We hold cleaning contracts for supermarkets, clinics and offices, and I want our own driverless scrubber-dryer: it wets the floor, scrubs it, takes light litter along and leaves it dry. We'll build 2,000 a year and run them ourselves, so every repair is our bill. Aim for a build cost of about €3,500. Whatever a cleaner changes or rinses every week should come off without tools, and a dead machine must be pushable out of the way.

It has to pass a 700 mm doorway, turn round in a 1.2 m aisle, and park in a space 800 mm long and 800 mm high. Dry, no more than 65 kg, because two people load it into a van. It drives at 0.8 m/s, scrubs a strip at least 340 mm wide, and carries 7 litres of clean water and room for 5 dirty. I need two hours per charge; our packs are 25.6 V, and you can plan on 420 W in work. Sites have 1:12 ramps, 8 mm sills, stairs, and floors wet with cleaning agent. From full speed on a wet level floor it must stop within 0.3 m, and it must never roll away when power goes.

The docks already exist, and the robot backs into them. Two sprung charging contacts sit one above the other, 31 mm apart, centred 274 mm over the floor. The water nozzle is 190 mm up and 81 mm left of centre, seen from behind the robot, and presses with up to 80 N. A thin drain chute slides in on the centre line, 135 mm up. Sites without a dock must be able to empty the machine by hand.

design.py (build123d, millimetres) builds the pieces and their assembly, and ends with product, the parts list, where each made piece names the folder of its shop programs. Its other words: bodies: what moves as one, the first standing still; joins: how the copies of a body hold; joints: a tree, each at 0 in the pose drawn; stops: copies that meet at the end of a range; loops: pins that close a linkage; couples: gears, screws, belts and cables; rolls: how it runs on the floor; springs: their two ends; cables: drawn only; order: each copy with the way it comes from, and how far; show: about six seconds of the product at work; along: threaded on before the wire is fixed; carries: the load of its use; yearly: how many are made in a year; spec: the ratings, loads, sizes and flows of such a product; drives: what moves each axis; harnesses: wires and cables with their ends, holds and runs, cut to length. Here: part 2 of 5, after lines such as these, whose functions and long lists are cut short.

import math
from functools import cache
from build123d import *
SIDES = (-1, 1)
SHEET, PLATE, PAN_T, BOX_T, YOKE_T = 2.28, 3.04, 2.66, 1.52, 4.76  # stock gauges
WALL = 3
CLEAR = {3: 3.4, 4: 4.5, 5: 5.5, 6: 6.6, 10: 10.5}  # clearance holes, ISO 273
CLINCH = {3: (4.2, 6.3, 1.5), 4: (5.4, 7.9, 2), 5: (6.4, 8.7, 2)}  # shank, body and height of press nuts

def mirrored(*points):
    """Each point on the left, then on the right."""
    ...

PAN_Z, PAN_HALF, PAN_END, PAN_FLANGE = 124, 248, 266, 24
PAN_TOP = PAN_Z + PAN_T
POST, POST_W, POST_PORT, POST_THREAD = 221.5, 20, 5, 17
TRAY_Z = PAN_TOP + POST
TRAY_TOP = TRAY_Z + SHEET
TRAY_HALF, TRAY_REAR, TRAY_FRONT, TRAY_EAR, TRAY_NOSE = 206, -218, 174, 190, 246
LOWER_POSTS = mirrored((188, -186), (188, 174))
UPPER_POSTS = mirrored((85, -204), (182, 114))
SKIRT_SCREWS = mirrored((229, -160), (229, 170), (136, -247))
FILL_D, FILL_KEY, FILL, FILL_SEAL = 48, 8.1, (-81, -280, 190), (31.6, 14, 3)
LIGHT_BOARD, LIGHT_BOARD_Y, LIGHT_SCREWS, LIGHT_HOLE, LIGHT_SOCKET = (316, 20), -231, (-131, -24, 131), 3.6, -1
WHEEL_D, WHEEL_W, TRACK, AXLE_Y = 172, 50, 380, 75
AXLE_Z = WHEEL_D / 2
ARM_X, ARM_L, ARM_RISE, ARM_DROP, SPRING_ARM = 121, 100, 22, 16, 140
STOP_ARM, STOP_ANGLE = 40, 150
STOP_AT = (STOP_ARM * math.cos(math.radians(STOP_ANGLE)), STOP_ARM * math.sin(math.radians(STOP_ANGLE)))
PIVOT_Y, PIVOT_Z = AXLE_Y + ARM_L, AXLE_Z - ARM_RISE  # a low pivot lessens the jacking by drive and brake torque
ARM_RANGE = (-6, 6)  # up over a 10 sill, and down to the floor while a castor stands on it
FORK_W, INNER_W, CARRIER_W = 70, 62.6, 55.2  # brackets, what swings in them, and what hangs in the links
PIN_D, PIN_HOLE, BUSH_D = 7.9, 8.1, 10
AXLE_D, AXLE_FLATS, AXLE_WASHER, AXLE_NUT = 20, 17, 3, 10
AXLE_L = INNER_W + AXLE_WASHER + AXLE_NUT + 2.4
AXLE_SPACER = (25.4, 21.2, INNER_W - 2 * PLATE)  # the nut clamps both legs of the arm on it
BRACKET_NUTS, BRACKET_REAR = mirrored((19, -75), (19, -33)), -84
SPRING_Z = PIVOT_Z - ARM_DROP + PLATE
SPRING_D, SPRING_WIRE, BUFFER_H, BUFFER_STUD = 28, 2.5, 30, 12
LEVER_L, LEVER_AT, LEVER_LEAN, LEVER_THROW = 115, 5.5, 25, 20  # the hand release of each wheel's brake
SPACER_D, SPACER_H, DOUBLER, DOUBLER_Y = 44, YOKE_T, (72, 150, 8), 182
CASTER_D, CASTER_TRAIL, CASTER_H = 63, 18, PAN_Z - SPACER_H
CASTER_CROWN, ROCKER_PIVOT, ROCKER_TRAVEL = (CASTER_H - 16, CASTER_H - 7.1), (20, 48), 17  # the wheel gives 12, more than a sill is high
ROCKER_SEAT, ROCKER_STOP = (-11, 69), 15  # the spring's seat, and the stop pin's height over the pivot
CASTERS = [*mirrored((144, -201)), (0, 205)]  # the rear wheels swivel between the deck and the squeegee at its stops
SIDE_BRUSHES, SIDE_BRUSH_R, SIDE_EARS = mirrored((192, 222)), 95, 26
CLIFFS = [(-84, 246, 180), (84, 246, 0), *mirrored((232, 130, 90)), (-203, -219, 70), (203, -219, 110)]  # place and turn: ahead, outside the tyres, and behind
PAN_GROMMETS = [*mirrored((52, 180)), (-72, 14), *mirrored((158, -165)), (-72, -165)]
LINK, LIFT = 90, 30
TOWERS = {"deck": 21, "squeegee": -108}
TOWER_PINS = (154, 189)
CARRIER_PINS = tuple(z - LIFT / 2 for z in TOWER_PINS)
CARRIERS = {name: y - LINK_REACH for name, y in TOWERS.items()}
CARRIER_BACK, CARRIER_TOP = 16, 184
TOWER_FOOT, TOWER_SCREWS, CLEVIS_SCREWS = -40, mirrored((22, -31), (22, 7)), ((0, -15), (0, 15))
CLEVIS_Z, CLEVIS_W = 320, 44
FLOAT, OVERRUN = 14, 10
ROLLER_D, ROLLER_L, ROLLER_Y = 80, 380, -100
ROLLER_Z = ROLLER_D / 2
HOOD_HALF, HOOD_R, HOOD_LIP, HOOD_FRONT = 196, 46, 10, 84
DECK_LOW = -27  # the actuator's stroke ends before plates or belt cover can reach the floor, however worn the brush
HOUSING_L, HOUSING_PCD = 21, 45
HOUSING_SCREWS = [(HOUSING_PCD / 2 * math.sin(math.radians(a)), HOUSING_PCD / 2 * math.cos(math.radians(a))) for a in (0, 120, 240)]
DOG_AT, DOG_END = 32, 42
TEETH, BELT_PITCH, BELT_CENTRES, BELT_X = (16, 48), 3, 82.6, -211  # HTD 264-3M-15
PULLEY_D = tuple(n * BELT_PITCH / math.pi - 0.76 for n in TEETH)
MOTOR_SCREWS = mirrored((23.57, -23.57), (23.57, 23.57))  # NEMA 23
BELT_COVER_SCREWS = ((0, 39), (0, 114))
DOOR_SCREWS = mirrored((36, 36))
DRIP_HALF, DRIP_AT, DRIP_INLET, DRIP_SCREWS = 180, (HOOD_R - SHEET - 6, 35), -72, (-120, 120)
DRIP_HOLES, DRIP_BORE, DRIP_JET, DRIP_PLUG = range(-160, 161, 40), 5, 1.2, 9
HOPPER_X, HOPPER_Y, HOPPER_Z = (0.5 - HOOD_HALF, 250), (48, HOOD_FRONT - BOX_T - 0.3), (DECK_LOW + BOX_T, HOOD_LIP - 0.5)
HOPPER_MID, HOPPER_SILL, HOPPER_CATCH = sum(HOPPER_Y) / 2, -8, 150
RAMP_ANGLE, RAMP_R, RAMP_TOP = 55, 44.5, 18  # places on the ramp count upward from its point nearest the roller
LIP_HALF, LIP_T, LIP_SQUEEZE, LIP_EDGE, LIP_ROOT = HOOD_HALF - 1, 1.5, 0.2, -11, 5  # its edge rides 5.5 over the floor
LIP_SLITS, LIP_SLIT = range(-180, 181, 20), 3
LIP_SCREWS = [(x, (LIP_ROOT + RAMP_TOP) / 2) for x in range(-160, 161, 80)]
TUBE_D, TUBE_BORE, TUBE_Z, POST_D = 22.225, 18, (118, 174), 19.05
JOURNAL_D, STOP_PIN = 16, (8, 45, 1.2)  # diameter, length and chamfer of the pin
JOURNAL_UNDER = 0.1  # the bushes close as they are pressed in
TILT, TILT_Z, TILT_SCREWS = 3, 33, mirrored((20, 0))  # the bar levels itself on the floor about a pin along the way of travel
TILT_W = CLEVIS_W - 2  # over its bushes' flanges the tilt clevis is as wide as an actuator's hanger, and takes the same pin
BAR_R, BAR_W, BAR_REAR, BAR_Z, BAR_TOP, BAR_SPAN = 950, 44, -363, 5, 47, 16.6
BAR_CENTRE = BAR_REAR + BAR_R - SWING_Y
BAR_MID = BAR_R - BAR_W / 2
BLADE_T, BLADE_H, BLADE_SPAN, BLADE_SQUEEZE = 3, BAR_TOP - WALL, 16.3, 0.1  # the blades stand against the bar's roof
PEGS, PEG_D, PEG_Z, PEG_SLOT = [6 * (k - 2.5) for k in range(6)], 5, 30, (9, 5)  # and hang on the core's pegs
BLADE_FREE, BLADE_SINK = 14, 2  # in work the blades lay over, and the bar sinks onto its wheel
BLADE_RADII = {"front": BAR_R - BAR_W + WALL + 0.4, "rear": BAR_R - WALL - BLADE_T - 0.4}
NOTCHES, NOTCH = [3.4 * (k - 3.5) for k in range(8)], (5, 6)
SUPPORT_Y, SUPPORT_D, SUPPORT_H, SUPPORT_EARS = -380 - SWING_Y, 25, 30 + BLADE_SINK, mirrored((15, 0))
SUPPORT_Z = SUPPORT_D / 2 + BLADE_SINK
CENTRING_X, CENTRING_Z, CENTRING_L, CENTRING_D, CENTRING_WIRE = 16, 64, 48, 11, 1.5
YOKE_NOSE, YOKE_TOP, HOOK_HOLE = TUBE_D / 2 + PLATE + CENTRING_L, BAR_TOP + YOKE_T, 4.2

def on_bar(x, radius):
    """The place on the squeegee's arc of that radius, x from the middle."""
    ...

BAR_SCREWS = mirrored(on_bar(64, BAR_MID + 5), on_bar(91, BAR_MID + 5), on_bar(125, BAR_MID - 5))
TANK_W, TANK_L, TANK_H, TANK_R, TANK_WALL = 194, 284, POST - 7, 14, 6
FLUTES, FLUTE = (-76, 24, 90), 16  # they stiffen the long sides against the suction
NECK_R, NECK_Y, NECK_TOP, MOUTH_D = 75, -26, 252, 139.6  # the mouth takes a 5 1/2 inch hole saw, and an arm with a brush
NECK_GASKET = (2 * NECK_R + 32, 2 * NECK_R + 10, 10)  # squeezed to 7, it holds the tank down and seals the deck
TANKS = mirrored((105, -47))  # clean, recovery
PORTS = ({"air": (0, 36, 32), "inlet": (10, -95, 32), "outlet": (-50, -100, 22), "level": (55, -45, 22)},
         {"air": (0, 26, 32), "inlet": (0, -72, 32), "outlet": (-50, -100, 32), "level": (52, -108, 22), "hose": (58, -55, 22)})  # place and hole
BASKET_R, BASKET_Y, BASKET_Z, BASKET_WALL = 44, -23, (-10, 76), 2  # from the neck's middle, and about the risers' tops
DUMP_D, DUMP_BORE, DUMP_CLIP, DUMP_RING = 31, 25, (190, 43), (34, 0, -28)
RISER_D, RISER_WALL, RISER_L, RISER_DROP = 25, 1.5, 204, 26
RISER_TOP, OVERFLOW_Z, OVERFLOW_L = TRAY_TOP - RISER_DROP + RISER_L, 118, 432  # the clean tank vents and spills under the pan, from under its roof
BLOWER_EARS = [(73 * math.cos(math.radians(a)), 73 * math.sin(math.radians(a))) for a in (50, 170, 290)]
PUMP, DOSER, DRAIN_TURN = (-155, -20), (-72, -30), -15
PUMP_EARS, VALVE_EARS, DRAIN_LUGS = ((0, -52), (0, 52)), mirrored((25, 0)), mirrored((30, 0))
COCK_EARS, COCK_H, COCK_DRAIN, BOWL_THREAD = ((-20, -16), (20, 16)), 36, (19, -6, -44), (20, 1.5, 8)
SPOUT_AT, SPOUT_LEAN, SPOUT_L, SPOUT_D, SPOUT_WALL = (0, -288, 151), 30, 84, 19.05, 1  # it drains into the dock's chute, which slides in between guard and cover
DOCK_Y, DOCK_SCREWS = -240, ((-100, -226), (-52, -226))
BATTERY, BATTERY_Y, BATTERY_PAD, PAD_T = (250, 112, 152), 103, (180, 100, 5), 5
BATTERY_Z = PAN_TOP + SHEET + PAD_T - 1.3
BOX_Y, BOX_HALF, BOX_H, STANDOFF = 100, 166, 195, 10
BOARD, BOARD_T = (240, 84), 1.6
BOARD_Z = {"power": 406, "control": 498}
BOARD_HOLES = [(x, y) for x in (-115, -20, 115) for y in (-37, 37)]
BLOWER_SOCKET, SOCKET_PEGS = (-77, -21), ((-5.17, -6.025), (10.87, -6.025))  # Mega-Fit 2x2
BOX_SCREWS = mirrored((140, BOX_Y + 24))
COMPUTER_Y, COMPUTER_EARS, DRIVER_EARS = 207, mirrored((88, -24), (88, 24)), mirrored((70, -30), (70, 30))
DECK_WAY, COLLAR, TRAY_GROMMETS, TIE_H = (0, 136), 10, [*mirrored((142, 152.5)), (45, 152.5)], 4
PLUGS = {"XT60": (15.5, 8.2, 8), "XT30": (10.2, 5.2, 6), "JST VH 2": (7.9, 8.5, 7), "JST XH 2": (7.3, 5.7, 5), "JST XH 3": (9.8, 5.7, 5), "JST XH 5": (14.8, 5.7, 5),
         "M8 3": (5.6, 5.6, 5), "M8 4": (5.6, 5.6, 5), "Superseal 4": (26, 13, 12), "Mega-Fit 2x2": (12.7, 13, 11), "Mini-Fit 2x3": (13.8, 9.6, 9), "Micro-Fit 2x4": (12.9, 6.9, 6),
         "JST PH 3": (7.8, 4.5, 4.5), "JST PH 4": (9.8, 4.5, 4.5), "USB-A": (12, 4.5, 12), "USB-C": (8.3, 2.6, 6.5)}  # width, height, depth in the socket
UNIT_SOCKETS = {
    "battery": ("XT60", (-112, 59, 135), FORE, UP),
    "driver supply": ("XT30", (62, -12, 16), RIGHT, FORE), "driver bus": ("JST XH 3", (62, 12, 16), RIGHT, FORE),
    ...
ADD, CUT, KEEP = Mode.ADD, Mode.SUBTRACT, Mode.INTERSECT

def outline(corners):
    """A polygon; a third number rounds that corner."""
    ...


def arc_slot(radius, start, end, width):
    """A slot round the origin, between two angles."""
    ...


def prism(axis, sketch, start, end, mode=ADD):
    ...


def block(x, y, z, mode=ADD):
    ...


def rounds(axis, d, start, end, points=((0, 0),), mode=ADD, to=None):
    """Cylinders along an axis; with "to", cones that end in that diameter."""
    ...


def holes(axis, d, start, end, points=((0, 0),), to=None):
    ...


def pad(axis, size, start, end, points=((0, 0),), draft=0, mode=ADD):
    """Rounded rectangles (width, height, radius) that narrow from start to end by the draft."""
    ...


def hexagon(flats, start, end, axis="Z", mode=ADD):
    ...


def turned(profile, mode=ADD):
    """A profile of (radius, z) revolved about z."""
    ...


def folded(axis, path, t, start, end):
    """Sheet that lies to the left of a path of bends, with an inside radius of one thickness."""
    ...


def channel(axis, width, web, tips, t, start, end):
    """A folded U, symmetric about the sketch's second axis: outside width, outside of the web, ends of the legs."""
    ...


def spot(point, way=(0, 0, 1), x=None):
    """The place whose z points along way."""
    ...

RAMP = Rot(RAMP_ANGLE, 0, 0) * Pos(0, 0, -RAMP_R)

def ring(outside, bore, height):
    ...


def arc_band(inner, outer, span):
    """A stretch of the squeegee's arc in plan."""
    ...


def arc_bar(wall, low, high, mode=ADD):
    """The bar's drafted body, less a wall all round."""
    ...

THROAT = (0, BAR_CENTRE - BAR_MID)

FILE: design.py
CORE_INSET = WALL + BLADE_T - BLADE_SQUEEZE


def make_blade_core():
    """With both blades on its pegs it is drawn up into the bar; a push on the loosened thumb screws drives it out"""
    top = BAR_TOP - WALL
    with BuildPart() as part:
        arc_bar(CORE_INSET, BLADE_FREE, top)
        for radius, way in zip(BLADE_RADII.values(), (1, -1)):
            mean = radius + BLADE_T / 2
            for x, y in (on_bar(mean * math.sin(math.radians(angle)), mean) for angle in PEGS):
                rounds("Y", PEG_D, y - 3 * way, y + 0.6 * way, [(x, PEG_Z)], to=PEG_D - 0.3)
        arc_bar(CORE_INSET + 2.5, BLADE_FREE - 1, top - 2.5, CUT)
        pad("Z", (2.4, 30, 1), top - 1, BLADE_FREE, mirrored((13, THROAT[1])), 0.6)  # a snout that draws the air along the floor
        rounds("Z", 11.4, top - 1, top - 10, BAR_SCREWS, to=11)
        holes("Z", 6, top - 10, top, BAR_SCREWS)
        pad("Z", (22, 20, 3), top - 3, top, [THROAT], mode=CUT)
    return part.part


def blade(which, notches=()):
    with BuildPart() as part:
        prism("Z", arc_band(BLADE_RADII[which], BLADE_RADII[which] + BLADE_T, BLADE_SPAN), 0, BLADE_H)
        for angle in notches:
            with Locations(Location((0, BAR_CENTRE, 0), angle)):
                block((-NOTCH[0] / 2, NOTCH[0] / 2), (-BAR_R, BAR_W - BAR_R), (0, NOTCH[1]), CUT)
        for angle in PEGS:
            with Locations(Location((0, BAR_CENTRE, PEG_Z), angle) * Pos(0, -BAR_MID)):
                Box(PEG_SLOT[0], BAR_W, PEG_SLOT[1], mode=CUT)
    return part.part


def make_front_blade():
    return blade("front", NOTCHES)


def make_rear_blade():
    return blade("rear")


def make_end_roller():
    with BuildPart() as part:
        turned([(4.3, 8), (7, 8), (7.5, 39.5), (11.5, 39.5), (14.5, BAR_Z), (18.5, BAR_Z, 1), (15, 43.5, 2), (4.1, 43.5)])
    return part.part


PIN_THREAD = 9
ROLLER_PIN = [(0, 5.5), (5.5, 5.5), (6, 6), (6, 7.7), (3.95, 7.7), (3.95, BAR_TOP - WALL - 0.4), (3.55, BAR_TOP - WALL), (0, BAR_TOP - WALL)]


def make_roller_pin():
    with BuildPart() as part:
        turned(ROLLER_PIN)
        holes("Z", 4, BAR_TOP - WALL, BAR_TOP - WALL - PIN_THREAD)
        holes("Z", 3.3, BAR_TOP - WALL, BAR_TOP - WALL - PIN_THREAD - 2.4)
    return part.part


def make_yoke():
    """Its slots are open to the rear: a bar that snags slips out together with its thumb screws. The ends of the post's slot limit its tilt."""
    slot = POST_D / math.cos(math.radians(TILT)) + 2 * (YOKE_TOP - TILT_Z) * math.tan(math.radians(TILT))
    right = [(28, YOKE_NOSE + 9), (28, 0, 20), (*on_bar(76, BAR_MID - 22), 10), (*on_bar(104, BAR_MID - 19), 6), (*on_bar(107, BAR_MID + 16), 6),
             (*on_bar(48, BAR_MID + 16), 6), (44, -62, 20), (18, -22, 10)]
    with BuildPart() as part:
        folded("X", [(-150, BAR_TOP), (YOKE_NOSE + YOKE_T, BAR_TOP), (YOKE_NOSE + YOKE_T, CENTRING_Z + 7)], YOKE_T, -140, 140)
        prism("Z", outline(right + [(-c[0], *c[1:]) for c in right[::-1]]), 0, 100, KEEP)
        pad("Z", (CLEAR[5], 40 + CLEAR[5], CLEAR[5]), BAR_TOP, YOKE_TOP, [(x, y - 20) for x, y in BAR_SCREWS[:4]], mode=CUT)
        pad("Z", (slot, POST_D + 0.4, POST_D), BAR_TOP, YOKE_TOP, mode=CUT)
        holes("Z", 5, BAR_TOP, YOKE_TOP, TILT_SCREWS)
        holes("Y", HOOK_HOLE, YOKE_NOSE, YOKE_NOSE + YOKE_T, mirrored((CENTRING_X, CENTRING_Z)))
    return part.part


def make_tilt_clevis():
    """Screwed under the yoke, it hangs on the pin in the post's foot"""
    with BuildPart() as part:
        channel("X", TILT_W, BAR_TOP, TILT_Z - 10, SHEET, -27, 27)
        prism("Y", outline([(-27, BAR_TOP), (-27, TILT_Z - 10, 8), (27, TILT_Z - 10, 8), (27, BAR_TOP)]), -TILT_W, TILT_W, KEEP)
        holes("Y", BUSH_D, -TILT_W, TILT_W, [(0, TILT_Z)])
        holes("Z", POST_D + 3, BAR_TOP, BAR_TOP - SHEET)
        holes("Z", CLEAR[5], BAR_TOP, BAR_TOP - SHEET, TILT_SCREWS)
    return part.part


def make_clamp_plate():
    """Spreads the two inner thumb screws on the yoke; turned over, it serves the other side."""
    with BuildPart() as part:
        prism("Z", outline([(*on_bar(x, BAR_MID + out), 3) for x, out in ((17, -16), (50, -14), (64, -4), (102, -4), (102, 14), (56, 14), (42, -2), (17, -6))]), -BOX_T / 2, BOX_T / 2)
        holes("Z", CLEAR[5], -BOX_T, BOX_T, BAR_SCREWS[1:4:2])
    return part.part


# ======== Frame
def around(centres, offsets):
    return [(x + u, y + v) for x, y in centres for u, v in offsets]


BRACKET_SCREWS = around(mirrored((ARM_X, PIVOT_Y)), BRACKET_NUTS)
STRAP_SCREWS = mirrored((ARM_X + BRACKET_NUTS[1][0], PIVOT_Y + BRACKET_NUTS[1][1]))
LIFT_SCREWS = around([(0, y) for y in TOWERS.values()], TOWER_SCREWS)
HANGER_SCREWS = around([(0, y) for y in CARRIERS.values()], CLEVIS_SCREWS)
SPRINGS = mirrored((ARM_X, PIVOT_Y - SPRING_ARM))
SIDE_MOTOR_SCREWS = around(SIDE_BRUSHES, mirrored((SIDE_EARS, 0)))
CLIFF_EARS, DOSER_EARS = mirrored((18, 0)), mirrored((10, -20))
CLIFF_SCREWS = [tuple(Vector(x, y) + Vector(p).rotate(Axis.Z, turn))[:2] for x, y, turn in CLIFFS for p in CLIFF_EARS]
DOSER_SCREWS, COMPUTER_SCREWS = around([DOSER], DOSER_EARS), around([(0, COMPUTER_Y)], COMPUTER_EARS)
PAN_SCREWS = [*SKIRT_SCREWS, *DOCK_SCREWS, *DOSER_SCREWS]
CLEAN, WASTE = ({name: (x + u, y + v) for name, (u, v, _) in ports.items()} for (x, y), ports in zip(TANKS, PORTS))
DRAIN_EARS = [tuple(Vector(p).rotate(Axis.Z, DRAIN_TURN))[:2] for p in DRAIN_LUGS]
TRAY_STUDS = around([WASTE["air"]], BLOWER_EARS) + around([PUMP], PUMP_EARS) + around([WASTE["outlet"]], DRAIN_EARS) + around([(0, COMPUTER_Y)], DRIVER_EARS) + [DUMP_CLIP] + around([CLEAN["outlet"]], COCK_EARS)
SILENCER, SILENCER_L = (-38, -76), 226  # the wet exhaust ends below the pan


def make_chassis_pan():
    x, y, z = PAN_HALF - 2 * PAN_T, PAN_END - 2 * PAN_T, (PAN_Z, PAN_TOP)
    corner = [(x, 176), (226, 238, 30), (160, y)]
    half = corner + [(-c[0], *c[1:]) for c in corner[::-1]]
    with BuildPart() as part:
        prism("Z", outline(half + [(-c[0], -c[1], *c[2:]) for c in half]), *z)
        channel("Y", 2 * PAN_HALF, PAN_TOP, PAN_TOP - PAN_FLANGE, PAN_T, -176, 176)
        channel("X", 2 * PAN_END, PAN_TOP, PAN_TOP - PAN_FLANGE, PAN_T, -160, 160)
        pad("Z", (WHEEL_W + 14, 170, 8), *z, mirrored((TRACK / 2 - 2, AXLE_Y + 1.5)), mode=CUT)
        pad("Z", (146, 82, 8), *z, [(-158, ROLLER_Y - 1)], mode=CUT)
        pad("Z", (82, 54, 3), *z, [(0, CARRIERS["deck"] + 7)], mode=CUT)
        prism("Z", outline([(-41, -280), (-41, -162, 4), (41, -162, 4), (84, -205, 15), (84, -280)]), PAN_Z - PAN_FLANGE, PAN_TOP, CUT)
        holes("Z", 42, *z, around([WASTE["air"]], [SILENCER]))
        holes("Z", 26, *z, PAN_GROMMETS)
        holes("Z", CLEAR[10], *z, CASTERS)
        holes("Z", CLEAR[6], *z, LOWER_POSTS + SPRINGS)
        holes("Z", CLEAR[5], *z, BRACKET_SCREWS)
        holes("Z", CLINCH[5][0], *z, LIFT_SCREWS)
        holes("Z", CLINCH[4][0], *z, PAN_SCREWS + SIDE_MOTOR_SCREWS)
        holes("Z", CLINCH[3][0], *z, CLIFF_SCREWS)
        holes("Z", RISER_D + 4, *z, [CLEAN["air"]])
    return part.part


def post_section():
    """An extrusion with a screw port and four corner ribs."""
    h = POST_W / 2
    quarter = [(5.5, -3), (5.5, 3), (7.5, 5), (h, 5), (h, h), (5, h), (5, 7.5)]
    return [tuple(Vector(p).rotate(Axis.Z, 90 * k))[:2] for k in range(4) for p in quarter]


def make_post():
    with BuildPart() as part:
        prism("Z", outline(post_section()), 0, POST)
        holes("Z", POST_PORT, 0, POST)
        holes("Z", 6, 0, POST_THREAD)
        holes("Z", 6, POST, POST - POST_THREAD)
    return part.part


def make_tank_tray():
    x, z = TRAY_HALF - 2 * SHEET, (TRAY_Z, TRAY_TOP)
    right = [(110, TRAY_REAR, 10), (x, -198, 6), (x, TRAY_EAR, 6), (174, TRAY_EAR, 6), (160, TRAY_FRONT, 8), (98, TRAY_FRONT, 8), (98, TRAY_NOSE, 8)]
    with BuildPart() as part:
        prism("Z", outline(right + [(-c[0], *c[1:]) for c in right[::-1]]), *z)
        channel("Y", 2 * TRAY_HALF, TRAY_Z, TRAY_Z + 30, SHEET, -186, TRAY_FRONT)
        for places, ports in zip((CLEAN, WASTE), PORTS):
            for name, (_, _, d) in ports.items():
                holes("Z", 44 if name == "hose" else d + 8, *z, [places[name]])
        holes("Z", CLEAR[6], *z, LOWER_POSTS + UPPER_POSTS)
        holes("Z", CLEAR[5], *z, HANGER_SCREWS)
        holes("Z", CLINCH[5][0], *z, BOX_SCREWS)
        holes("Z", 26, *z, TRAY_GROMMETS)
        holes("Z", 4, *z, TRAY_STUDS)
        holes("Z", CLINCH[3][0], *z, COMPUTER_SCREWS)
    return part.part


def make_battery_tray():
    """With the strap's two screws out, the battery lifts from it and leaves by the left service door."""
    with BuildPart() as part:
        channel("X", BATTERY[1] + 2 * SHEET + 2, 0, 17, SHEET, -152, 152)
        holes("Z", CLEAR[5], 0, SHEET, [(x, y - BATTERY_Y) for x, y in BRACKET_SCREWS])
    return part.part


def make_battery_pad():
    with BuildPart() as part:
        pad("Z", BATTERY_PAD, 0, PAD_T)
    return part.part


def make_battery_strap():
    x, top = BATTERY[0] / 2 + 2.5, BATTERY_Z + BATTERY[2] - PAN_TOP - SHEET
    with BuildPart() as part:
        folded("Y", [(-150, 0), (-x, 0), (-x, top), (x, top), (x, 0), (150, 0)], SHEET, -14, 14)
        pad("Z", (CLEAR[5] + 1, CLEAR[5], 3), 0, SHEET, [(p[0], 0) for p in STRAP_SCREWS], mode=CUT)
    return part.part


STANDOFFS = [(-x, z + y) for z in BOARD_Z.values() for x, y in BOARD_HOLES]


def make_board_box():
    """A wall between tanks and boards, with a roof against drips."""
    with BuildPart() as part:
        folded("X", [(BOX_Y, TRAY_TOP + BOX_H - 6), (BOX_Y, TRAY_TOP), (BOX_Y + 36, TRAY_TOP)], BOX_T, 2 * BOX_T - BOX_HALF, BOX_HALF - 2 * BOX_T)
        folded("X", [(BOX_Y + 26, TRAY_TOP + BOX_H), (BOX_Y, TRAY_TOP + BOX_H), (BOX_Y, TRAY_TOP + BOX_H - 10)], BOX_T, -BOARD[0] / 2 - 10, BOARD[0] / 2 + 10)
        channel("Z", 2 * BOX_HALF, BOX_Y, BOX_Y + 22, BOX_T, TRAY_TOP + 6, TRAY_TOP + BOX_H - 6)
        holes("Z", CLEAR[5], TRAY_TOP, TRAY_TOP + BOX_T, BOX_SCREWS)
        holes("Y", 4.2, BOX_Y, BOX_Y + BOX_T, STANDOFFS)
    return part.part


def make_dock_bracket():
    """Carries the fill valve and the drain spout."""
    side = -SPOUT_D / 2
    with BuildPart() as part:
        folded("X", [(DOCK_Y, 206), (DOCK_Y, PAN_TOP), (DOCK_Y + 24, PAN_TOP)], SHEET, -113, -42)
        folded("Z", [(side, DOCK_Y - 30), (side, DOCK_Y + SHEET), (-50, DOCK_Y + SHEET)], SHEET, 176, 206)
        holes("Z", 5.5, PAN_TOP, PAN_TOP + SHEET, DOCK_SCREWS)
        holes("Y", CLEAR[4], DOCK_Y, DOCK_Y + SHEET, around([FILL[::2]], VALVE_EARS))
    return part.part


def make_drain_spout():
    return ring(SPOUT_D, SPOUT_D - 2 * SPOUT_WALL, SPOUT_L)


# ======== Running gear
def make_arm_bracket():
    """About the arm's pivot."""
    top = PAN_Z - PIVOT_Z
    with BuildPart() as part:
        channel("Y", FORK_W, top, -12, SHEET, BRACKET_REAR, 14)
        prism("X", outline([(BRACKET_REAR, top), (BRACKET_REAR, top - 8), (-70, top - 16, 8), (-58, 4, 10), (-20, -12, 10), (14, -12, 10), (14, top)]), -FORK_W, FORK_W, KEEP)
        holes("X", PIN_HOLE, -FORK_W, FORK_W, [(0, 0), STOP_AT])
        holes("Z", CLINCH[5][0], top, top - SHEET, BRACKET_NUTS)
    return part.part


def axle_section(play):
    """The hub motor's shaft, with two flats."""
    with BuildSketch() as sketch:
        Circle(AXLE_D / 2 + play)
        Rectangle(AXLE_FLATS + 2 * play, 2 * AXLE_D, mode=KEEP)
    return sketch.sketch


def make_wheel_arm():
    """About its pivot. The stop pin runs in the curved slot; with that pin out, the arm swings down for a wheel change."""
    end, top = -SPRING_ARM - 18, ARM_RISE + 19
    with BuildPart() as part:
        channel("Y", INNER_W, -ARM_DROP, top, PLATE, end, 13)
        prism("X", outline([(end, -ARM_DROP), (13, -ARM_DROP), (13, 12, 12), (-20, top, 12), (-ARM_L - 20, top, 15), (end, 4, 6)]), -FORK_W, FORK_W, KEEP)
        holes("X", BUSH_D, -FORK_W, FORK_W)
        prism("X", Pos(-ARM_L, ARM_RISE) * axle_section(0.1), -FORK_W, FORK_W, CUT)
        with BuildSketch(Plane.YZ):
            SlotArc(Edge.make_circle(STOP_ARM, start_angle=STOP_ANGLE - ARM_RANGE[1], end_angle=STOP_ANGLE - ARM_RANGE[0]), PIN_HOLE + 0.1)
        extrude(amount=FORK_W, both=True, mode=CUT)
        holes("Z", CLEAR[6], -ARM_DROP, 0, [(0, -SPRING_ARM)])
    return part.part


def make_axle_spacer():
    return ring(*AXLE_SPACER)


def make_wheel_spring():
    return ring(SPRING_D, SPRING_D - 2 * SPRING_WIRE, PAN_Z - SPRING_Z)


def make_caster_spacer():
    with BuildPart() as part:
        rounds("Z", SPACER_D, 0, SPACER_H)
        chamfer(part.edges().filter_by(GeomType.CIRCLE).sort_by(Axis.Z)[-1], 1)
        holes("Z", CLEAR[10], 0, SPACER_H)
    return part.part


def make_caster_doubler():
    """Welded under the pan, it leads the front castor's moment to the front flange and to the arm brackets."""
    with BuildPart() as part:
        pad("Z", DOUBLER, 0, SPACER_H, [(0, DOUBLER_Y - CASTERS[2][1])])
        holes("Z", CLEAR[10], 0, SPACER_H)
    return part.part


# ======== Lifts
def pin_profile(grip):
    r, groove = PIN_D / 2, grip + 0.6  # for a DIN 6799 7 clip
    return [(0, -2.5), (5.5, -2.5), (6, -2), (6, 0), (r, 0), (r, groove), (3.5, groove), (3.5, groove + 1), (r, groove + 1), (r, groove + 3), (r - 0.7, groove + 3.7), (0, groove + 3.7)]


def clevis_pin(grip):
    with BuildPart() as part:
        turned(pin_profile(grip))
    return part.part


def make_pivot_pin():
    return clevis_pin(FORK_W)


def make_hanger_pin():
    return clevis_pin(CLEVIS_W)


def make_lift_tower():
    top = TOWER_PINS[1] + 10 - PAN_TOP
    with BuildPart() as part:
        channel("Y", FORK_W, 0, top, SHEET, TOWER_FOOT, 16)
        prism("X", outline([(TOWER_FOOT, 0), (16, 0), (16, top, 10), (-12, top, 10), (TOWER_FOOT, 16, 6)]), -FORK_W, FORK_W, KEEP)
        holes("X", PIN_HOLE, -FORK_W, FORK_W, [(0, z - PAN_TOP) for z in TOWER_PINS])
        holes("Z", CLEAR[5], 0, SHEET, TOWER_SCREWS)
    return part.part


def make_lift_link():
    with BuildPart() as part:
        channel("Y", INNER_W, 15, -9, SHEET, -LINK - 9, 9)
        prism("X", outline([(9, 15), (24 - LINK, 15), (24 - LINK, 9), (-LINK - 9, 9, 8), (-LINK - 9, -9, 8), (9, -9, 8)]), -FORK_W, FORK_W, KEEP)
        holes("X", BUSH_D, -FORK_W, FORK_W, [(0, 0), (-LINK, 0)])
    return part.part


def carrier(low):
    channel("Z", CARRIER_W, -CARRIER_BACK, 9, PLATE, low, CARRIER_TOP)
    holes("X", PIN_HOLE, -FORK_W, FORK_W, [(0, z) for z in CARRIER_PINS])


def make_deck_mast():
    with BuildPart() as part:
        carrier(ROLLER_Z + HOOD_R)
    return part.part


def make_squeegee_carrier():
    flat = CARRIER_W / 2 - 2 * PLATE
    with BuildPart() as part:
        carrier(CENTRING_Z + 14)
        block((-flat, flat), (-CARRIER_BACK, PLATE - CARRIER_BACK), (CENTRING_Z - 7, CENTRING_Z + 15))
        holes("Y", HOOK_HOLE, -CARRIER_BACK, 0, mirrored((CENTRING_X, CENTRING_Z)))
    return part.part


def make_actuator_hanger():
    """About its pin."""
    top = TRAY_Z - CLEVIS_Z
    with BuildPart() as part:
        channel("Y", CLEVIS_W, top, -9, SHEET, -24, 24)
        prism("X", outline([(-24, top), (-24, -9, 8), (24, -9, 8), (24, top)]), -FORK_W, FORK_W, KEEP)
        pad("X", (PIN_HOLE + 0.2, PIN_HOLE + FLOAT, PIN_HOLE), -FORK_W, FORK_W, [(0, FLOAT / 2)], mode=CUT)
        holes("Z", CLINCH[5][0], top, top - SHEET, CLEVIS_SCREWS)
    return part.part


def make_swing_tube():
    return ring(TUBE_D, TUBE_BORE, TUBE_Z[1] - TUBE_Z[0])


STOP_PIN_Z, STOP_HOLE, CROSS_HOLE, JOURNAL_R = TUBE_Z[1] + 5.3, 7.98, 5.98, (JOURNAL_D - JOURNAL_UNDER) / 2
SWING_POST = [(0, TILT_Z - 9), (POST_D / 2, TILT_Z - 9), (POST_D / 2, TUBE_Z[0] - 1), (JOURNAL_R, TUBE_Z[0] - 1), (JOURNAL_R, STOP_PIN_Z + 10), (JOURNAL_R - 0.8, STOP_PIN_Z + 11), (0, STOP_PIN_Z + 11)]


def make_swing_post():
    with BuildPart() as part:
        turned(SWING_POST)
        holes("X", STOP_HOLE, -10, 10, [(0, STOP_PIN_Z)])
        holes("Y", STOP_HOLE, -10, 10, [(0, TILT_Z)])
    return part.part


def make_centring_spring():
    return ring(CENTRING_D, CENTRING_D - 2 * CENTRING_WIRE, CENTRING_L)


# ======== Scrub deck, about the roller's axis
def make_deck_hood():
    with BuildPart() as part:
        folded("X", [(HOOD_FRONT, HOOD_LIP + SHEET), (HOOD_R, HOOD_LIP + SHEET), (HOOD_R, HOOD_R), (-HOOD_R, HOOD_R), (-HOOD_R, -26)], SHEET, -HOOD_HALF, HOOD_HALF)
        holes("Y", CLEAR[4], 0, HOOD_R, [(x, DRIP_AT[1] - 11) for x in DRIP_SCREWS])
        holes("Y", CLEAR[5], 0, HOOD_R, [(DRIP_INLET, DRIP_AT[1])])
    return part.part


def make_drive_plate():
    x, top, edge = (-HOOD_HALF - PLATE, -HOOD_HALF), BELT_CENTRES + 46, HOOD_R + 2
    upper = [(edge, edge, 3), (36, edge, 3), (36, top, 10)]
    lower = [(-edge, DECK_LOW, 3), (HOOD_FRONT, DECK_LOW, 3), (HOOD_FRONT, HOOD_LIP + 4, 3), (edge, HOOD_LIP + 4, 3)]
    with BuildPart() as part:
        prism("X", outline(lower + upper + [(-c[0], *c[1:]) for c in upper[::-1]]), *x)
        holes("X", 24, *x)
        holes("X", CLEAR[4], *x, HOUSING_SCREWS)
        holes("X", 3, *x, BELT_COVER_SCREWS)
        pad("X", (38.5, 41.5, 20), *x, [(0, BELT_CENTRES)], mode=CUT)  # slots to tension the belt
        pad("X", (CLEAR[4], CLEAR[4] + 3, 3), *x, around([(0, BELT_CENTRES)], MOTOR_SCREWS), mode=CUT)
    return part.part


def make_deck_arch():
    x, edge, gap = (HOOD_HALF, HOOD_HALF + PLATE), HOOD_R + 2, ROLLER_D / 2 + 1
    with BuildPart() as part:
        prism("X", outline([(-edge, -26), (0, -26), (0, HOOD_LIP), (edge, HOOD_LIP), (edge, edge + 1, 4), (-edge, edge + 1, 4)]), *x)
        pad("X", (2 * gap, 2 * gap + 60, gap), *x, [(0, -30)], mode=CUT)
        holes("X", CLEAR[6], *x, DOOR_SCREWS)
    return part.part


def make_roller_door():
    x, edge, front = (HOOD_HALF + PLATE, HOOD_HALF + 2 * PLATE), HOOD_R + 2, HOPPER_Y[0] - 0.2
    with BuildPart() as part:
        prism("X", outline([(-edge, DECK_LOW, 4), (front, DECK_LOW, 4), (front, edge + 1, 4), (-edge, edge + 1, 4)]), *x)
        holes("X", 24, *x)
        holes("X", CLEAR[4], *x, HOUSING_SCREWS)
        holes("X", CLEAR[5], *x, DOOR_SCREWS)
    return part.part


HOUSING_OUTSIDE = [(26.5, 0), (27, -0.5), (27, -6), (18, -6), (18, 1 - HOUSING_L), (17, -HOUSING_L)]
HOUSING_BORE = [(14.5, 0), (14, -0.5), (14, -16.1), (12, -16.1), (12, -HOUSING_L)]  # two sealed 6001 bearings and a lip seal


def make_bearing_housing():
    with BuildPart() as part:
        turned(HOUSING_OUTSIDE + HOUSING_BORE[::-1])
        holes("Z", 4, 0, -6, HOUSING_SCREWS)
    return part.part


def spindle_profile(end):
    """Dog, seal land, and the journal (12 k5) out to its end."""
    return [(0, -DOG_END), (10, -DOG_END), (11, 1 - DOG_END), (11, -HOUSING_L - 1), (8, -HOUSING_L - 1), (8, -16), (6.005, -16), (6.005, end - 0.5), (5.5, end), (0, end)]


CLIP_GROOVE = (9, 0.15, 1.3)  # DIN 6799 9
SPINDLE_ENDS = {"drive": 23, "idler": 4}


def spindle(end):
    with BuildPart() as part:
        turned(spindle_profile(end))
        d, low, high = CLIP_GROOVE
        turned([(d / 2, low), (7, low), (7, high), (d / 2, high)], CUT)
        holes("X", CROSS_HOLE, -12, 12, [(0, -DOG_AT)])
    return part.part


def make_drive_spindle():
    return spindle(SPINDLE_ENDS["drive"])


def make_idler_spindle():
    return spindle(SPINDLE_ENDS["idler"])


COVER_DEPTH = 26


def belt_case(wall):
    """On the drive plate's outer face; z points outward."""
    with BuildPart() as part:
        pad("Z", (71 - 2 * wall, 156 - 2 * wall, 13 - wall), -bool(wall), COVER_DEPTH - wall, [(0, 50)], 1.5)
        holes("Z", 9.5 + 2 * wall, 2 - 1.01 * wall, COVER_DEPTH + 1, BELT_COVER_SCREWS, to=10.5 + 2 * wall)
    return part.part


def make_belt_cover():
    with BuildPart() as part:
        add(belt_case(0))
        add(belt_case(2), mode=CUT)
        holes("Z", 3.8, 0, 2, BELT_COVER_SCREWS)
    return part.part


def drip_section():
    y, z = DRIP_AT
    return [(y - 5, z - 5), (y + 2, z - 5), (y + 2, z - 16), (y + 6, z - 16), (y + 6, z + 5), (y - 5, z + 5)]


def make_drip_bar():
    y, z = DRIP_AT
    with BuildPart() as part:
        prism("X", outline(drip_section()), -DRIP_HALF, DRIP_HALF)
        holes("X", DRIP_BORE, -DRIP_HALF, DRIP_HALF, [DRIP_AT])
        for side in SIDES:
            holes("X", 6, side * DRIP_HALF, side * (DRIP_HALF - DRIP_PLUG), [DRIP_AT])
        holes("Z", DRIP_JET, z - 5, z, [(x, y) for x in DRIP_HOLES])
        holes("Y", 4, y + 2, y + 6, [(x, z - 11) for x in DRIP_SCREWS])
        holes("Y", 4, y, y + 6, [(DRIP_INLET, z)])
    return part.part


def make_tray_rail():
    """Welded under the hood's lip, it carries the drawer. Its rear edge is folded up as the ramp, which bears the sweeping lip and guides the drawer."""
    _, y, z = (RAMP * Pos(0, RAMP_TOP)).position
    foot = y - (z - DECK_LOW) / math.tan(math.radians(RAMP_ANGLE))
    with BuildPart() as part:
        folded("X", [(y, z), (foot, DECK_LOW), (HOOD_FRONT, DECK_LOW), (HOOD_FRONT, HOOD_LIP)], BOX_T, -HOOD_HALF, HOOD_HALF)
        pad("Z", (100, 18, 4), DECK_LOW, 0, [(x, 59) for x in (-120, 0, 120)], mode=CUT)  # drains, and the driver's way to the lip's screws
        pad("Y", (9, 14, 1), HOPPER_MID, HOOD_FRONT, [(HOPPER_CATCH - 1, HOOD_LIP)], mode=CUT)
        with Locations(RAMP):
            holes("Z", CLEAR[3], 1, -BOX_T - 1, LIP_SCREWS)
    return part.part


def lip_outline():
    half, root = LIP_SLIT / 2, LIP_ROOT - 1
    slits = [(x + u, v) for x in LIP_SLITS for u, v in ((-half, LIP_EDGE), (-half, root), (half, root), (half, LIP_EDGE))]
    return [(-LIP_HALF, LIP_EDGE), *slits, (LIP_HALF, LIP_EDGE), (LIP_HALF, RAMP_TOP), (-LIP_HALF, RAMP_TOP)]


def make_sweeping_lip():
    """Trailing fingers: grit passes under them, larger litter lifts them, and the roller throws both forward over them into the drawer."""
    with BuildPart() as part:
        prism("Z", outline(lip_outline()), 0, LIP_T)
        holes("Z", CLEAR[3], 0, LIP_T, LIP_SCREWS)
    return part.part


def make_lip_strip():
    """Its five screws squeeze the lip on the ramp."""
    with BuildPart() as part:
        pad("Z", (2 * LIP_HALF, RAMP_TOP - LIP_ROOT, 2), 0, SHEET, [(0, LIP_SCREWS[0][1])])
        holes("Z", 3, 0, SHEET, LIP_SCREWS)
    return part.part


def hopper_body(wall):
    (left, right), (rear, front), (low, top) = HOPPER_X, HOPPER_Y, HOPPER_Z
    with BuildPart() as part:
        pad("Z", (right - left - 2 * wall, front - rear - 2 * wall, 4 - wall), top + bool(wall), low + wall, [((left + right) / 2, HOPPER_MID)], 1)
        fillet(part.faces().sort_by(Axis.Z)[0].edges(), 2.5 - wall)
    return part.part

def hopper_mouth():
    """The opening toward the roller, and the low grip outside the deck."""
    def notch(left, right):
        return outline([(left - 1, 12), (left, HOPPER_SILL), (right, HOPPER_SILL), (right + 1, 12)])
    with BuildPart() as part:
        prism("Y", notch(-ROLLER_L / 2, ROLLER_L / 2 + 2), HOPPER_Y[0] - 4, HOPPER_Y[0] + 4)
        prism("Y", notch(HOOD_HALF + 8, HOPPER_X[1] + 4), HOPPER_Y[0] - 4, HOPPER_Y[1] + 4)
    return part.part


def make_debris_tray():
    """A drawer as wide as the roller. It pulls out to the right; a nib on its front wall clicks 0.8 into the rail, and lets go at about 15 N."""
    (low, top), front, x = HOPPER_Z, HOPPER_Y[1], HOPPER_CATCH
    with BuildPart() as part:
        add(hopper_body(0))
        add(hopper_body(2), mode=CUT)
        with BuildPart():
            prism("Y", outline([(HOOD_HALF, low), (HOOD_HALF + 2, low), (HOOD_HALF + 1.6, top), (HOOD_HALF + 0.4, top)]), *HOPPER_Y)
            add(hopper_body(0), mode=KEEP)
        add(hopper_mouth(), mode=CUT)
        prism("Z", outline([(x - 7, front - 1), (x + 4.2, front - 1), (x + 2.7, front + 1.1), (x - 1, front + 1.1)]), top - 2.5, top)
        holes("Z", 3, low, low + 3, [(u, HOPPER_MID) for u in range(-160, 161, 40)])  # drains
        holes("Z", 24, low, low + 3, [(HOPPER_X[1] - 19, HOPPER_MID)])  # finger hole
    return part.part


# ======== Tanks
LUG_R, LUG_Z, LUG_HALF, CAP_TURN = NECK_R + 3, -10, 13, 45  # the cap's bayonet


def neck_lug():
    """A ramp, a catch 0.5 high, the seat and an end stop."""
    seat, z = LUG_HALF + 0.6, NECK_TOP + LUG_Z
    with BuildPart() as part:
        prism("X", outline([(30, z + 5), (30, z + 2.5), (17, z - 0.5), (seat + 1, z - 0.5), (seat, z), (-seat, z), (-seat, z - 3), (-19, z - 3), (-19, z + 5)]), 0, LUG_R)
        rounds("Z", 2 * LUG_R, TANK_H, NECK_TOP, mode=KEEP)
    return part.part


def tank_plan(wall):
    x, y, flute = TANK_W / 2 - wall, TANK_L / 2 - wall, FLUTE + wall * math.tan(math.pi / 8)
    right = [(x, -y, 25 - wall), *[corner for at in FLUTES for corner in ((x, at - flute, 18 - wall), (x - flute, at, 12 + wall), (x, at + flute, 18 - wall))], (x, y, 25 - wall)]
    return outline(right + [(-u, v, r) for u, v, r in right[::-1]])


def tank_neck(wall):
    r, roof, top = NECK_R - wall, TANK_H - wall, NECK_TOP - wall
    with BuildPart() as part:
        turned([(0, TANK_H - 20), (NECK_R + 5, TANK_H - 20), (NECK_R + 5, roof), (r, roof, 4 + wall), (r, top, 2), (0, top)])
        if not wall:
            for turn in (0, 180):
                add(neck_lug(), rotation=(0, 0, turn))
    return part.part


@cache
def tank_body(wall):
    with BuildPart() as part:
        prism("Z", tank_plan(wall), wall, TANK_H - wall)
        fillet(part.edges().filter_by(Plane.XY), TANK_R - wall)
        with Locations((0, NECK_Y)):
            add(tank_neck(wall))
    return part.part


def bored_tank(ports):
    """Both tanks come from one mould."""
    with BuildPart() as part:
        add(tank_body(0))
        add(tank_body(TANK_WALL), mode=CUT)
        holes("Z", MOUTH_D, NECK_TOP, TANK_H, [(0, NECK_Y)])
        for x, y, d in ports.values():
            holes("Z", d, 0, TANK_WALL, [(x, y)])
    return part.part


def make_tank():
    return bored_tank(PORTS[0])


def make_recovery_tank():
    return bored_tank(PORTS[1])


def make_neck_gasket():
    return ring(*NECK_GASKET)


CHIMNEY = (0, PORTS[1]["inlet"][1] - NECK_Y - BASKET_Y)


def basket_body(wall):
    """A cup, with a socket that stands up from its floor."""
    low, top = BASKET_Z
    with BuildPart() as part:
        rounds("Z", 2 * (BASKET_R - 1.5 - wall), low + wall, top + bool(wall), to=2 * (BASKET_R - wall))
        holes("Z", RISER_D + 0.6 + 2 * wall, low, wall, [CHIMNEY], to=RISER_D + 0.2 + 2 * wall)
    return part.part


def make_debris_basket():
    """It sits on the inlet's riser and lifts out through the neck. The jet strikes the cap and falls into it; its closed wall keeps the spray from the air intake."""
    low, top = BASKET_Z
    grid = [(x, y) for x in range(-35, 36, 5) for y in (-23, -9, 9, 23)]
    slots = [(x, y) for x, y in grid if math.hypot(x, abs(y) + 6) < BASKET_R - 5 and min(math.dist((x, y + end), CHIMNEY) for end in (-5, 5)) > 19]
    with BuildPart() as part:
        add(basket_body(0))
        add(basket_body(BASKET_WALL), mode=CUT)
        holes("Z", RISER_D - 2 * RISER_WALL, 0, BASKET_WALL, [CHIMNEY])
        pad("Z", (2.5, 12, 1.25), low, low + BASKET_WALL, slots, mode=CUT)
        pad("Z", (30, 2.8, 1.2), low + 1, top - 8, draft=0.6)  # grip
    return part.part


CAP_ROOF, CAP_RIM, CAP_GRIP = 3.5, -17, 20
CAP_GASKET = (2 * LUG_R + 2, 2 * NECK_R - 14, PAD_T)


def cap_sectors(profile, half, flare=0):
    """Two opposite stretches of a ring."""
    with BuildPart() as part:
        turned(profile)
        prism("X", outline([(-half, CAP_RIM), (half, CAP_RIM), (half + flare, CAP_GRIP), (-half - flare, CAP_GRIP)]), -2 * LUG_R, 2 * LUG_R, KEEP)
    return part.part


def cap_windows():
    """The mould forms the lugs through these, outside the neck's rim."""
    return cap_sectors([(NECK_R + 0.4, LUG_Z), (LUG_R + 0.8, LUG_Z), (LUG_R + 1, CAP_ROOF + 4), (NECK_R + 0.1, CAP_ROOF + 4)], LUG_HALF, 2.5)


def make_tank_cap():
    """An eighth of a turn draws it down on its gasket; z = 0 at the neck's rim."""
    r = LUG_R + 0.5
    with BuildPart() as part:
        turned([(0, CAP_ROOF), (r, CAP_ROOF), (r + 0.3, CAP_RIM), (r + 3, CAP_RIM), (r + 2.7, CAP_ROOF + 2.5, 1.5), (0, CAP_ROOF + 2.5)])
        add(cap_sectors([(NECK_R + 0.6, LUG_Z), (r + 1, LUG_Z), (r + 1, LUG_Z - 5), (NECK_R + 0.7, LUG_Z - 2)], LUG_HALF))
        add(cap_windows(), mode=CUT)
        for size in ((2 * NECK_R, 2.2, 1), (2.2, 2 * NECK_R, 1)):  # grips, and ribs against the suction
            pad("Z", size, CAP_ROOF + 2, CAP_GRIP, draft=1)
    return part.part


def make_cap_gasket():
    return ring(*CAP_GASKET)


def make_overflow_pipe():
    return ring(RISER_D, RISER_D - 2 * RISER_WALL, OVERFLOW_L)


def make_riser():
    return ring(RISER_D, RISER_D - 2 * RISER_WALL, RISER_L)


# ======== Boards
def board(size, points, d):
    with BuildPart() as part:
        pad("Z", (*size, 2), 0, BOARD_T)
        holes("Z", d, 0, BOARD_T, points)
    return part.part


def make_power_board():
    with BuildPart() as part:
        add(board(BOARD, BOARD_HOLES, CLEAR[3]))
        holes("Z", 3, 0, BOARD_T, around([BLOWER_SOCKET], SOCKET_PEGS))
    return part.part


def make_control_board():
    return board(BOARD, BOARD_HOLES, CLEAR[3])


def make_light_board():
    return board(LIGHT_BOARD, [(x, 0) for x in LIGHT_SCREWS], LIGHT_HOLE)


# ======== Standard parts
def shank(d, length, point):
    return [(0, -length), (d / 2 - point[0], -length), (d / 2, point[1] - length), (d / 2, 0)]


@cache
def button_screw(d, length):
    r, h = {3: 2.85, 4: 3.8, 5: 4.75, 6: 5.25}[d], 0.55 * d
    with BuildPart() as part:
        turned([*shank(d, length, (0.11 * d, 0.11 * d)), (r, 0), (r, 0.15 * h), (0.9 * r, 0.4 * h), (0.42 * r, h), (0, h)])
        hexagon({3: 2, 4: 2.5, 5: 3, 6: 4}[d], 0.4 * h, h, mode=CUT)
    return part.part


@cache
def tapping_screw(d, length):
    r, h = 0.95 * d, 0.83 * d
    with BuildPart() as part:
        turned([*shank(d, length, (0.4 * d, 0.8 * d)), (r, 0), (r, 0.58 * h), (0.66 * r, h), (0, h)])
        for w, l in ((0.4, d / 2), (d / 2, 0.4)):
            block((-w, w), (-l, l), (h / 2, h), CUT)
    return part.part


@cache
def thumb_screw(length):
    with BuildPart() as part:
        turned([*shank(5, length, (0.5, 0.5)), (9, 0), (9, 5), (8, 6), (0, 6)])
        holes("Z", 1.4, 0, 6, [(9.2 * math.cos(k * math.pi / 8), 9.2 * math.sin(k * math.pi / 8)) for k in range(16)])
    return part.part


@cache
def set_screw(d, length):
    with BuildPart() as part:
        turned([*shank(d, length, (0.5, 0.5)), (0, 0)])
        hexagon(d / 2, -d / 2, 0, mode=CUT)
    return part.part


@cache
def nut(d, flats, height, collar=0):
    with BuildPart() as part:
        hexagon(flats, 0, height)
        if collar:
            rounds("Z", 0.94 * flats, height, collar, to=0.8 * flats)
        holes("Z", d, 0, max(height, collar))
    return part.part


@cache
def stepped(bore, *steps):
    """A round part from steps of (diameter, from, to)."""
    with BuildPart() as part:
        for d, start, end in steps:
            rounds("Z", d, start, end)
        if bore:
            holes("Z", bore, -300, 300)
    return part.part


def press_nut(d):
    neck, outside, height = CLINCH[d]
    return stepped(d, (neck, -0.9, 0), (outside, 0, height))


@cache
def e_clip(groove, outside, t):
    with BuildPart() as part:
        rounds("Z", outside, 0, t)
        holes("Z", groove, 0, t)
        prism("Z", outline([(0, -0.42 * groove), (outside, -0.52 * groove), (outside, 0.52 * groove), (0, 0.42 * groove)]), 0, t, CUT)
    return part.part


@cache
def dowel(d, length, lead_in=0.6):
    with BuildPart() as part:
        rounds("Z", d, 0, length)
        chamfer(part.edges().filter_by(GeomType.CIRCLE), lead_in)
    return part.part


def d_shaft(d, start, end, mode=ADD):
    """A shaft with one flat, or its bore."""
    with BuildSketch() as sketch:
        Circle(d / 2)
        with Locations((-0.8, 0)):
            Rectangle(d, d, mode=KEEP)
    prism("Z", sketch.sketch, start, end, mode)


def sockets(*names):
    """Shrouded headers on a unit."""
    for plug, mouth, out, row in (UNIT_SOCKETS[name] for name in names):
        w, h, depth = PLUGS[plug]
        with Locations(spot(mouth, out, row)):
            for more, mode in ((2.4, ADD), (0.4, CUT)):
                if plug.startswith("M8"):
                    rounds("Z", w + more, -depth - more, 0, mode=mode)
                else:
                    Box(w + more, h + more, depth + more, align=(Align.CENTER, Align.CENTER, Align.MAX), mode=mode)
            if plug.startswith("Superseal"):
                block((3 - w / 2, w / 2 - 3), (-0.4, 0.4), (-depth - 1, -2))  # its row of tabs


HUB_IN = TRACK / 2 - WHEEL_W / 2 - ARM_X - INNER_W / 2
HUB_OUT = HUB_IN + WHEEL_W


@cache
def hub_stator():
    with BuildPart() as part:
        prism("Z", axle_section(0), -AXLE_L, 0)
        rounds("Z", 30, 0, LEVER_AT - 0.05)
        rounds("Z", 30, LEVER_AT + 3.05, HUB_IN - 1)
        rounds("Z", 22, 0, HUB_OUT - 6)
        rounds("Z", 106, HUB_IN + 9, HUB_OUT - 11)
    return part.part


@cache
def brake_lever():
    """Pulled aft through the service door, its cam lifts the brake and stays past centre, so that a dead robot can be pushed. Cam and stops lie inside the motor"""
    with BuildPart() as part:
        rounds("Z", 38, -1.5, 1.5)
        pad("Z", (LEVER_L, 14, 7), -1.5, 1.5, [(LEVER_L / 2, 0)])
        pad("Z", (24, 18, 9), -2.5, 2.5, [(LEVER_L - 10, 0)])
        holes("Z", 22.1, -1.5, 1.5)
    return part.part


@cache
def hub_rotor():
    with BuildPart() as part:
        turned([(11.05, HUB_IN), (24, HUB_IN), (28, HUB_IN + 3), (58, HUB_IN + 3), (60, HUB_IN), (65, HUB_IN), (65, HUB_OUT), (60, HUB_OUT), (58, HUB_OUT - 3), (26, HUB_OUT - 3), (22, HUB_OUT), (0, HUB_OUT),
                (0, HUB_OUT - 5.8), (11.05, HUB_OUT - 5.8), (11.05, HUB_OUT - 10), (53.5, HUB_OUT - 10), (53.5, HUB_IN + 8.8), (11.05, HUB_IN + 8.8)])
    return part.part


@cache
def tyre():
    with BuildPart() as part:
        turned([(65, HUB_IN), (AXLE_Z, HUB_IN, 9), (AXLE_Z, HUB_OUT, 9), (65, HUB_OUT)])
        for z in (HUB_IN + 16, HUB_OUT - 19):
            turned([(AXLE_Z - 2, z), (AXLE_Z, z), (AXLE_Z, z + 3), (AXLE_Z - 2, z + 3)], CUT)
    return part.part


@cache
def caster_stem():
    low = CASTER_CROWN[0]
    return stepped(0, (12, low + 2, CASTER_H), (18, low + 0.1, low + 2), (SPACER_D, CASTER_H - 7, CASTER_H), (10, CASTER_H, PAN_TOP + 13))


@cache
def caster_fork():
    (low, top), (y, z) = CASTER_CROWN, ROCKER_PIVOT
    with BuildPart() as part:
        rounds("Z", 44, low, top)
        for side in SIDES:
            prism("X", outline([(14, top - 2), (-14, top - 2), (y - 18, z + 14), (y - 8, z - 8, 6), (y + 8, z - 8, 6), (y + 8, z + 24)]), side * 13.7, side * 16.2)
        rounds("X", 8, -17.5, 17.5, [ROCKER_PIVOT])
        rounds("X", 5, -17.5, 17.5, [(y, z + ROCKER_STOP)])
        holes("Z", 12.1, low, top)
        holes("Z", 18.4, low, low + 2.1)
    return part.part


@cache
def caster_rocker():
    """It trails from the fork and carries the wheel; the fork's second pin ends its travel."""
    (y, z), (seat_y, seat_z), axle = ROCKER_PIVOT, ROCKER_SEAT, (-CASTER_TRAIL, CASTER_D / 2)
    with BuildPart() as part:
        prism("X", outline([(axle[0] - 8, axle[1] - 8, 6), (axle[0] + 6, axle[1] - 8, 6), (y + 7, z - 6, 5), (y + 7, seat_z, 4), (seat_y - 11, seat_z)]), -13.5, 13.5)
        block((-11, 11), (-CASTER_D, CASTER_D), (0, seat_z - 2.5), CUT)
        block((-11, 11), (seat_y + 11, CASTER_D), (0, seat_z), CUT)
        rounds("X", 8, -15, 15, [axle])
        holes("X", 8.1, -15, 15, [ROCKER_PIVOT])
        prism("X", Pos(y, z) * arc_slot(ROCKER_STOP, 90, 90 + ROCKER_TRAVEL, 5.05), -15, 15, CUT)
    return part.part


@cache
def plain_wheel(d, w, hub, bore):
    with BuildPart() as part:
        turned([(bore / 2, -hub / 2), (bore, -hub / 2), (bore, -w / 2), (d / 2, -w / 2, w / 5), (d / 2, w / 2, w / 5), (bore, w / 2), (bore, hub / 2), (bore / 2, hub / 2)])
    return part.part


def support_fork():
    with BuildPart() as part:
        pad("Z", (40, 18, 3), SUPPORT_H - 1.5, SUPPORT_H)
        for side in SIDES:
            prism("X", outline([(-9, SUPPORT_H), (-4, SUPPORT_Z - 4.5, 3), (4, SUPPORT_Z - 4.5, 3), (9, SUPPORT_H)]), side * 7, side * 8.5)
        rounds("X", 4, -9, 9, [(0, SUPPORT_Z)])
        holes("Z", CLEAR[4], SUPPORT_H - 2, SUPPORT_H, SUPPORT_EARS)
    return part.part


@cache
def actuator_case():
    with BuildPart() as part:
        pad("X", (16, 30, 8), SHEET + 0.3 - CLEVIS_W / 2, CLEVIS_W / 2 - SHEET - 0.3, [(0, -7)])
        pad("Z", (38, 62, 14), -44, -12, [(0, 16)])
        rounds("Z", 22, -44, -106)
        rounds("Z", 32, -44, -98, [(0, 29)])
        holes("Z", 16.1, -106, -39.9)
        holes("X", 8, -20, 20)
        sockets("actuator")
    return part.part


@cache
def actuator_rod():
    eye = CARRIER_PINS[1] - CLEVIS_Z
    with BuildPart() as part:
        rounds("Z", 16, -70, eye - 9)
        holes("X", 8, -20, 20, [(0, eye)])
    return part.part


def brush_motor():
    with BuildPart() as part:
        pad("Z", (57, 57, 4), -10, 0)
        rounds("Z", 57, -106, -10)
        rounds("Z", 38.1, 0, 1.6)
        holes("Z", 8.1, -80, 2)
        holes("Z", 31, -74.2, -11.8)
        holes("Z", 4, -10, 0, MOTOR_SCREWS)
        sockets("brush motor")
    return part.part


def brush_rotor():
    with BuildPart() as part:
        rounds("Z", 30, -74, -12)
        rounds("Z", 8, -79, 4)
        d_shaft(8, 4, 23.5)
    return part.part


def pulley(k):
    """HTD 3M, 16 wide, about the belt's middle plane"""
    with BuildPart() as part:
        with BuildSketch():
            Circle(PULLEY_D[k] / 2)
            with PolarLocations(PULLEY_D[k] / 2 - 0.3, TEETH[k]):
                Circle(0.9, mode=CUT)
        extrude(amount=8, both=True)
        if k:
            holes("Z", 12.03, -8, 8)
            holes("X", 5, 0, 30)
        else:
            for side in SIDES:
                rounds("Z", 18, side * 8, side * 8.5)
            d_shaft(8.04, -9, 9, CUT)
    return part.part


def belt():
    def hull(grow):
        small, large = (d / 2 + grow for d in PULLEY_D)
        s = (large - small) / BELT_CENTRES
        c = math.sqrt(1 - s * s)
        a, b = (large * c, large * s), (small * c, BELT_CENTRES + small * s)
        with BuildSketch() as sketch:
            with BuildLine():
                ThreePointArc((-a[0], a[1]), (0, -large), a)
                Line(a, b)
                ThreePointArc(b, (0, BELT_CENTRES + small), (-b[0], b[1]))
                Line((-b[0], b[1]), (-a[0], a[1]))
            make_face()
        return sketch.sketch
    with BuildPart() as part:
        prism("Z", hull(1.3), -7.5, 7.5)
        prism("Z", hull(0.02), -7.5, 7.5, CUT)
    return part.part
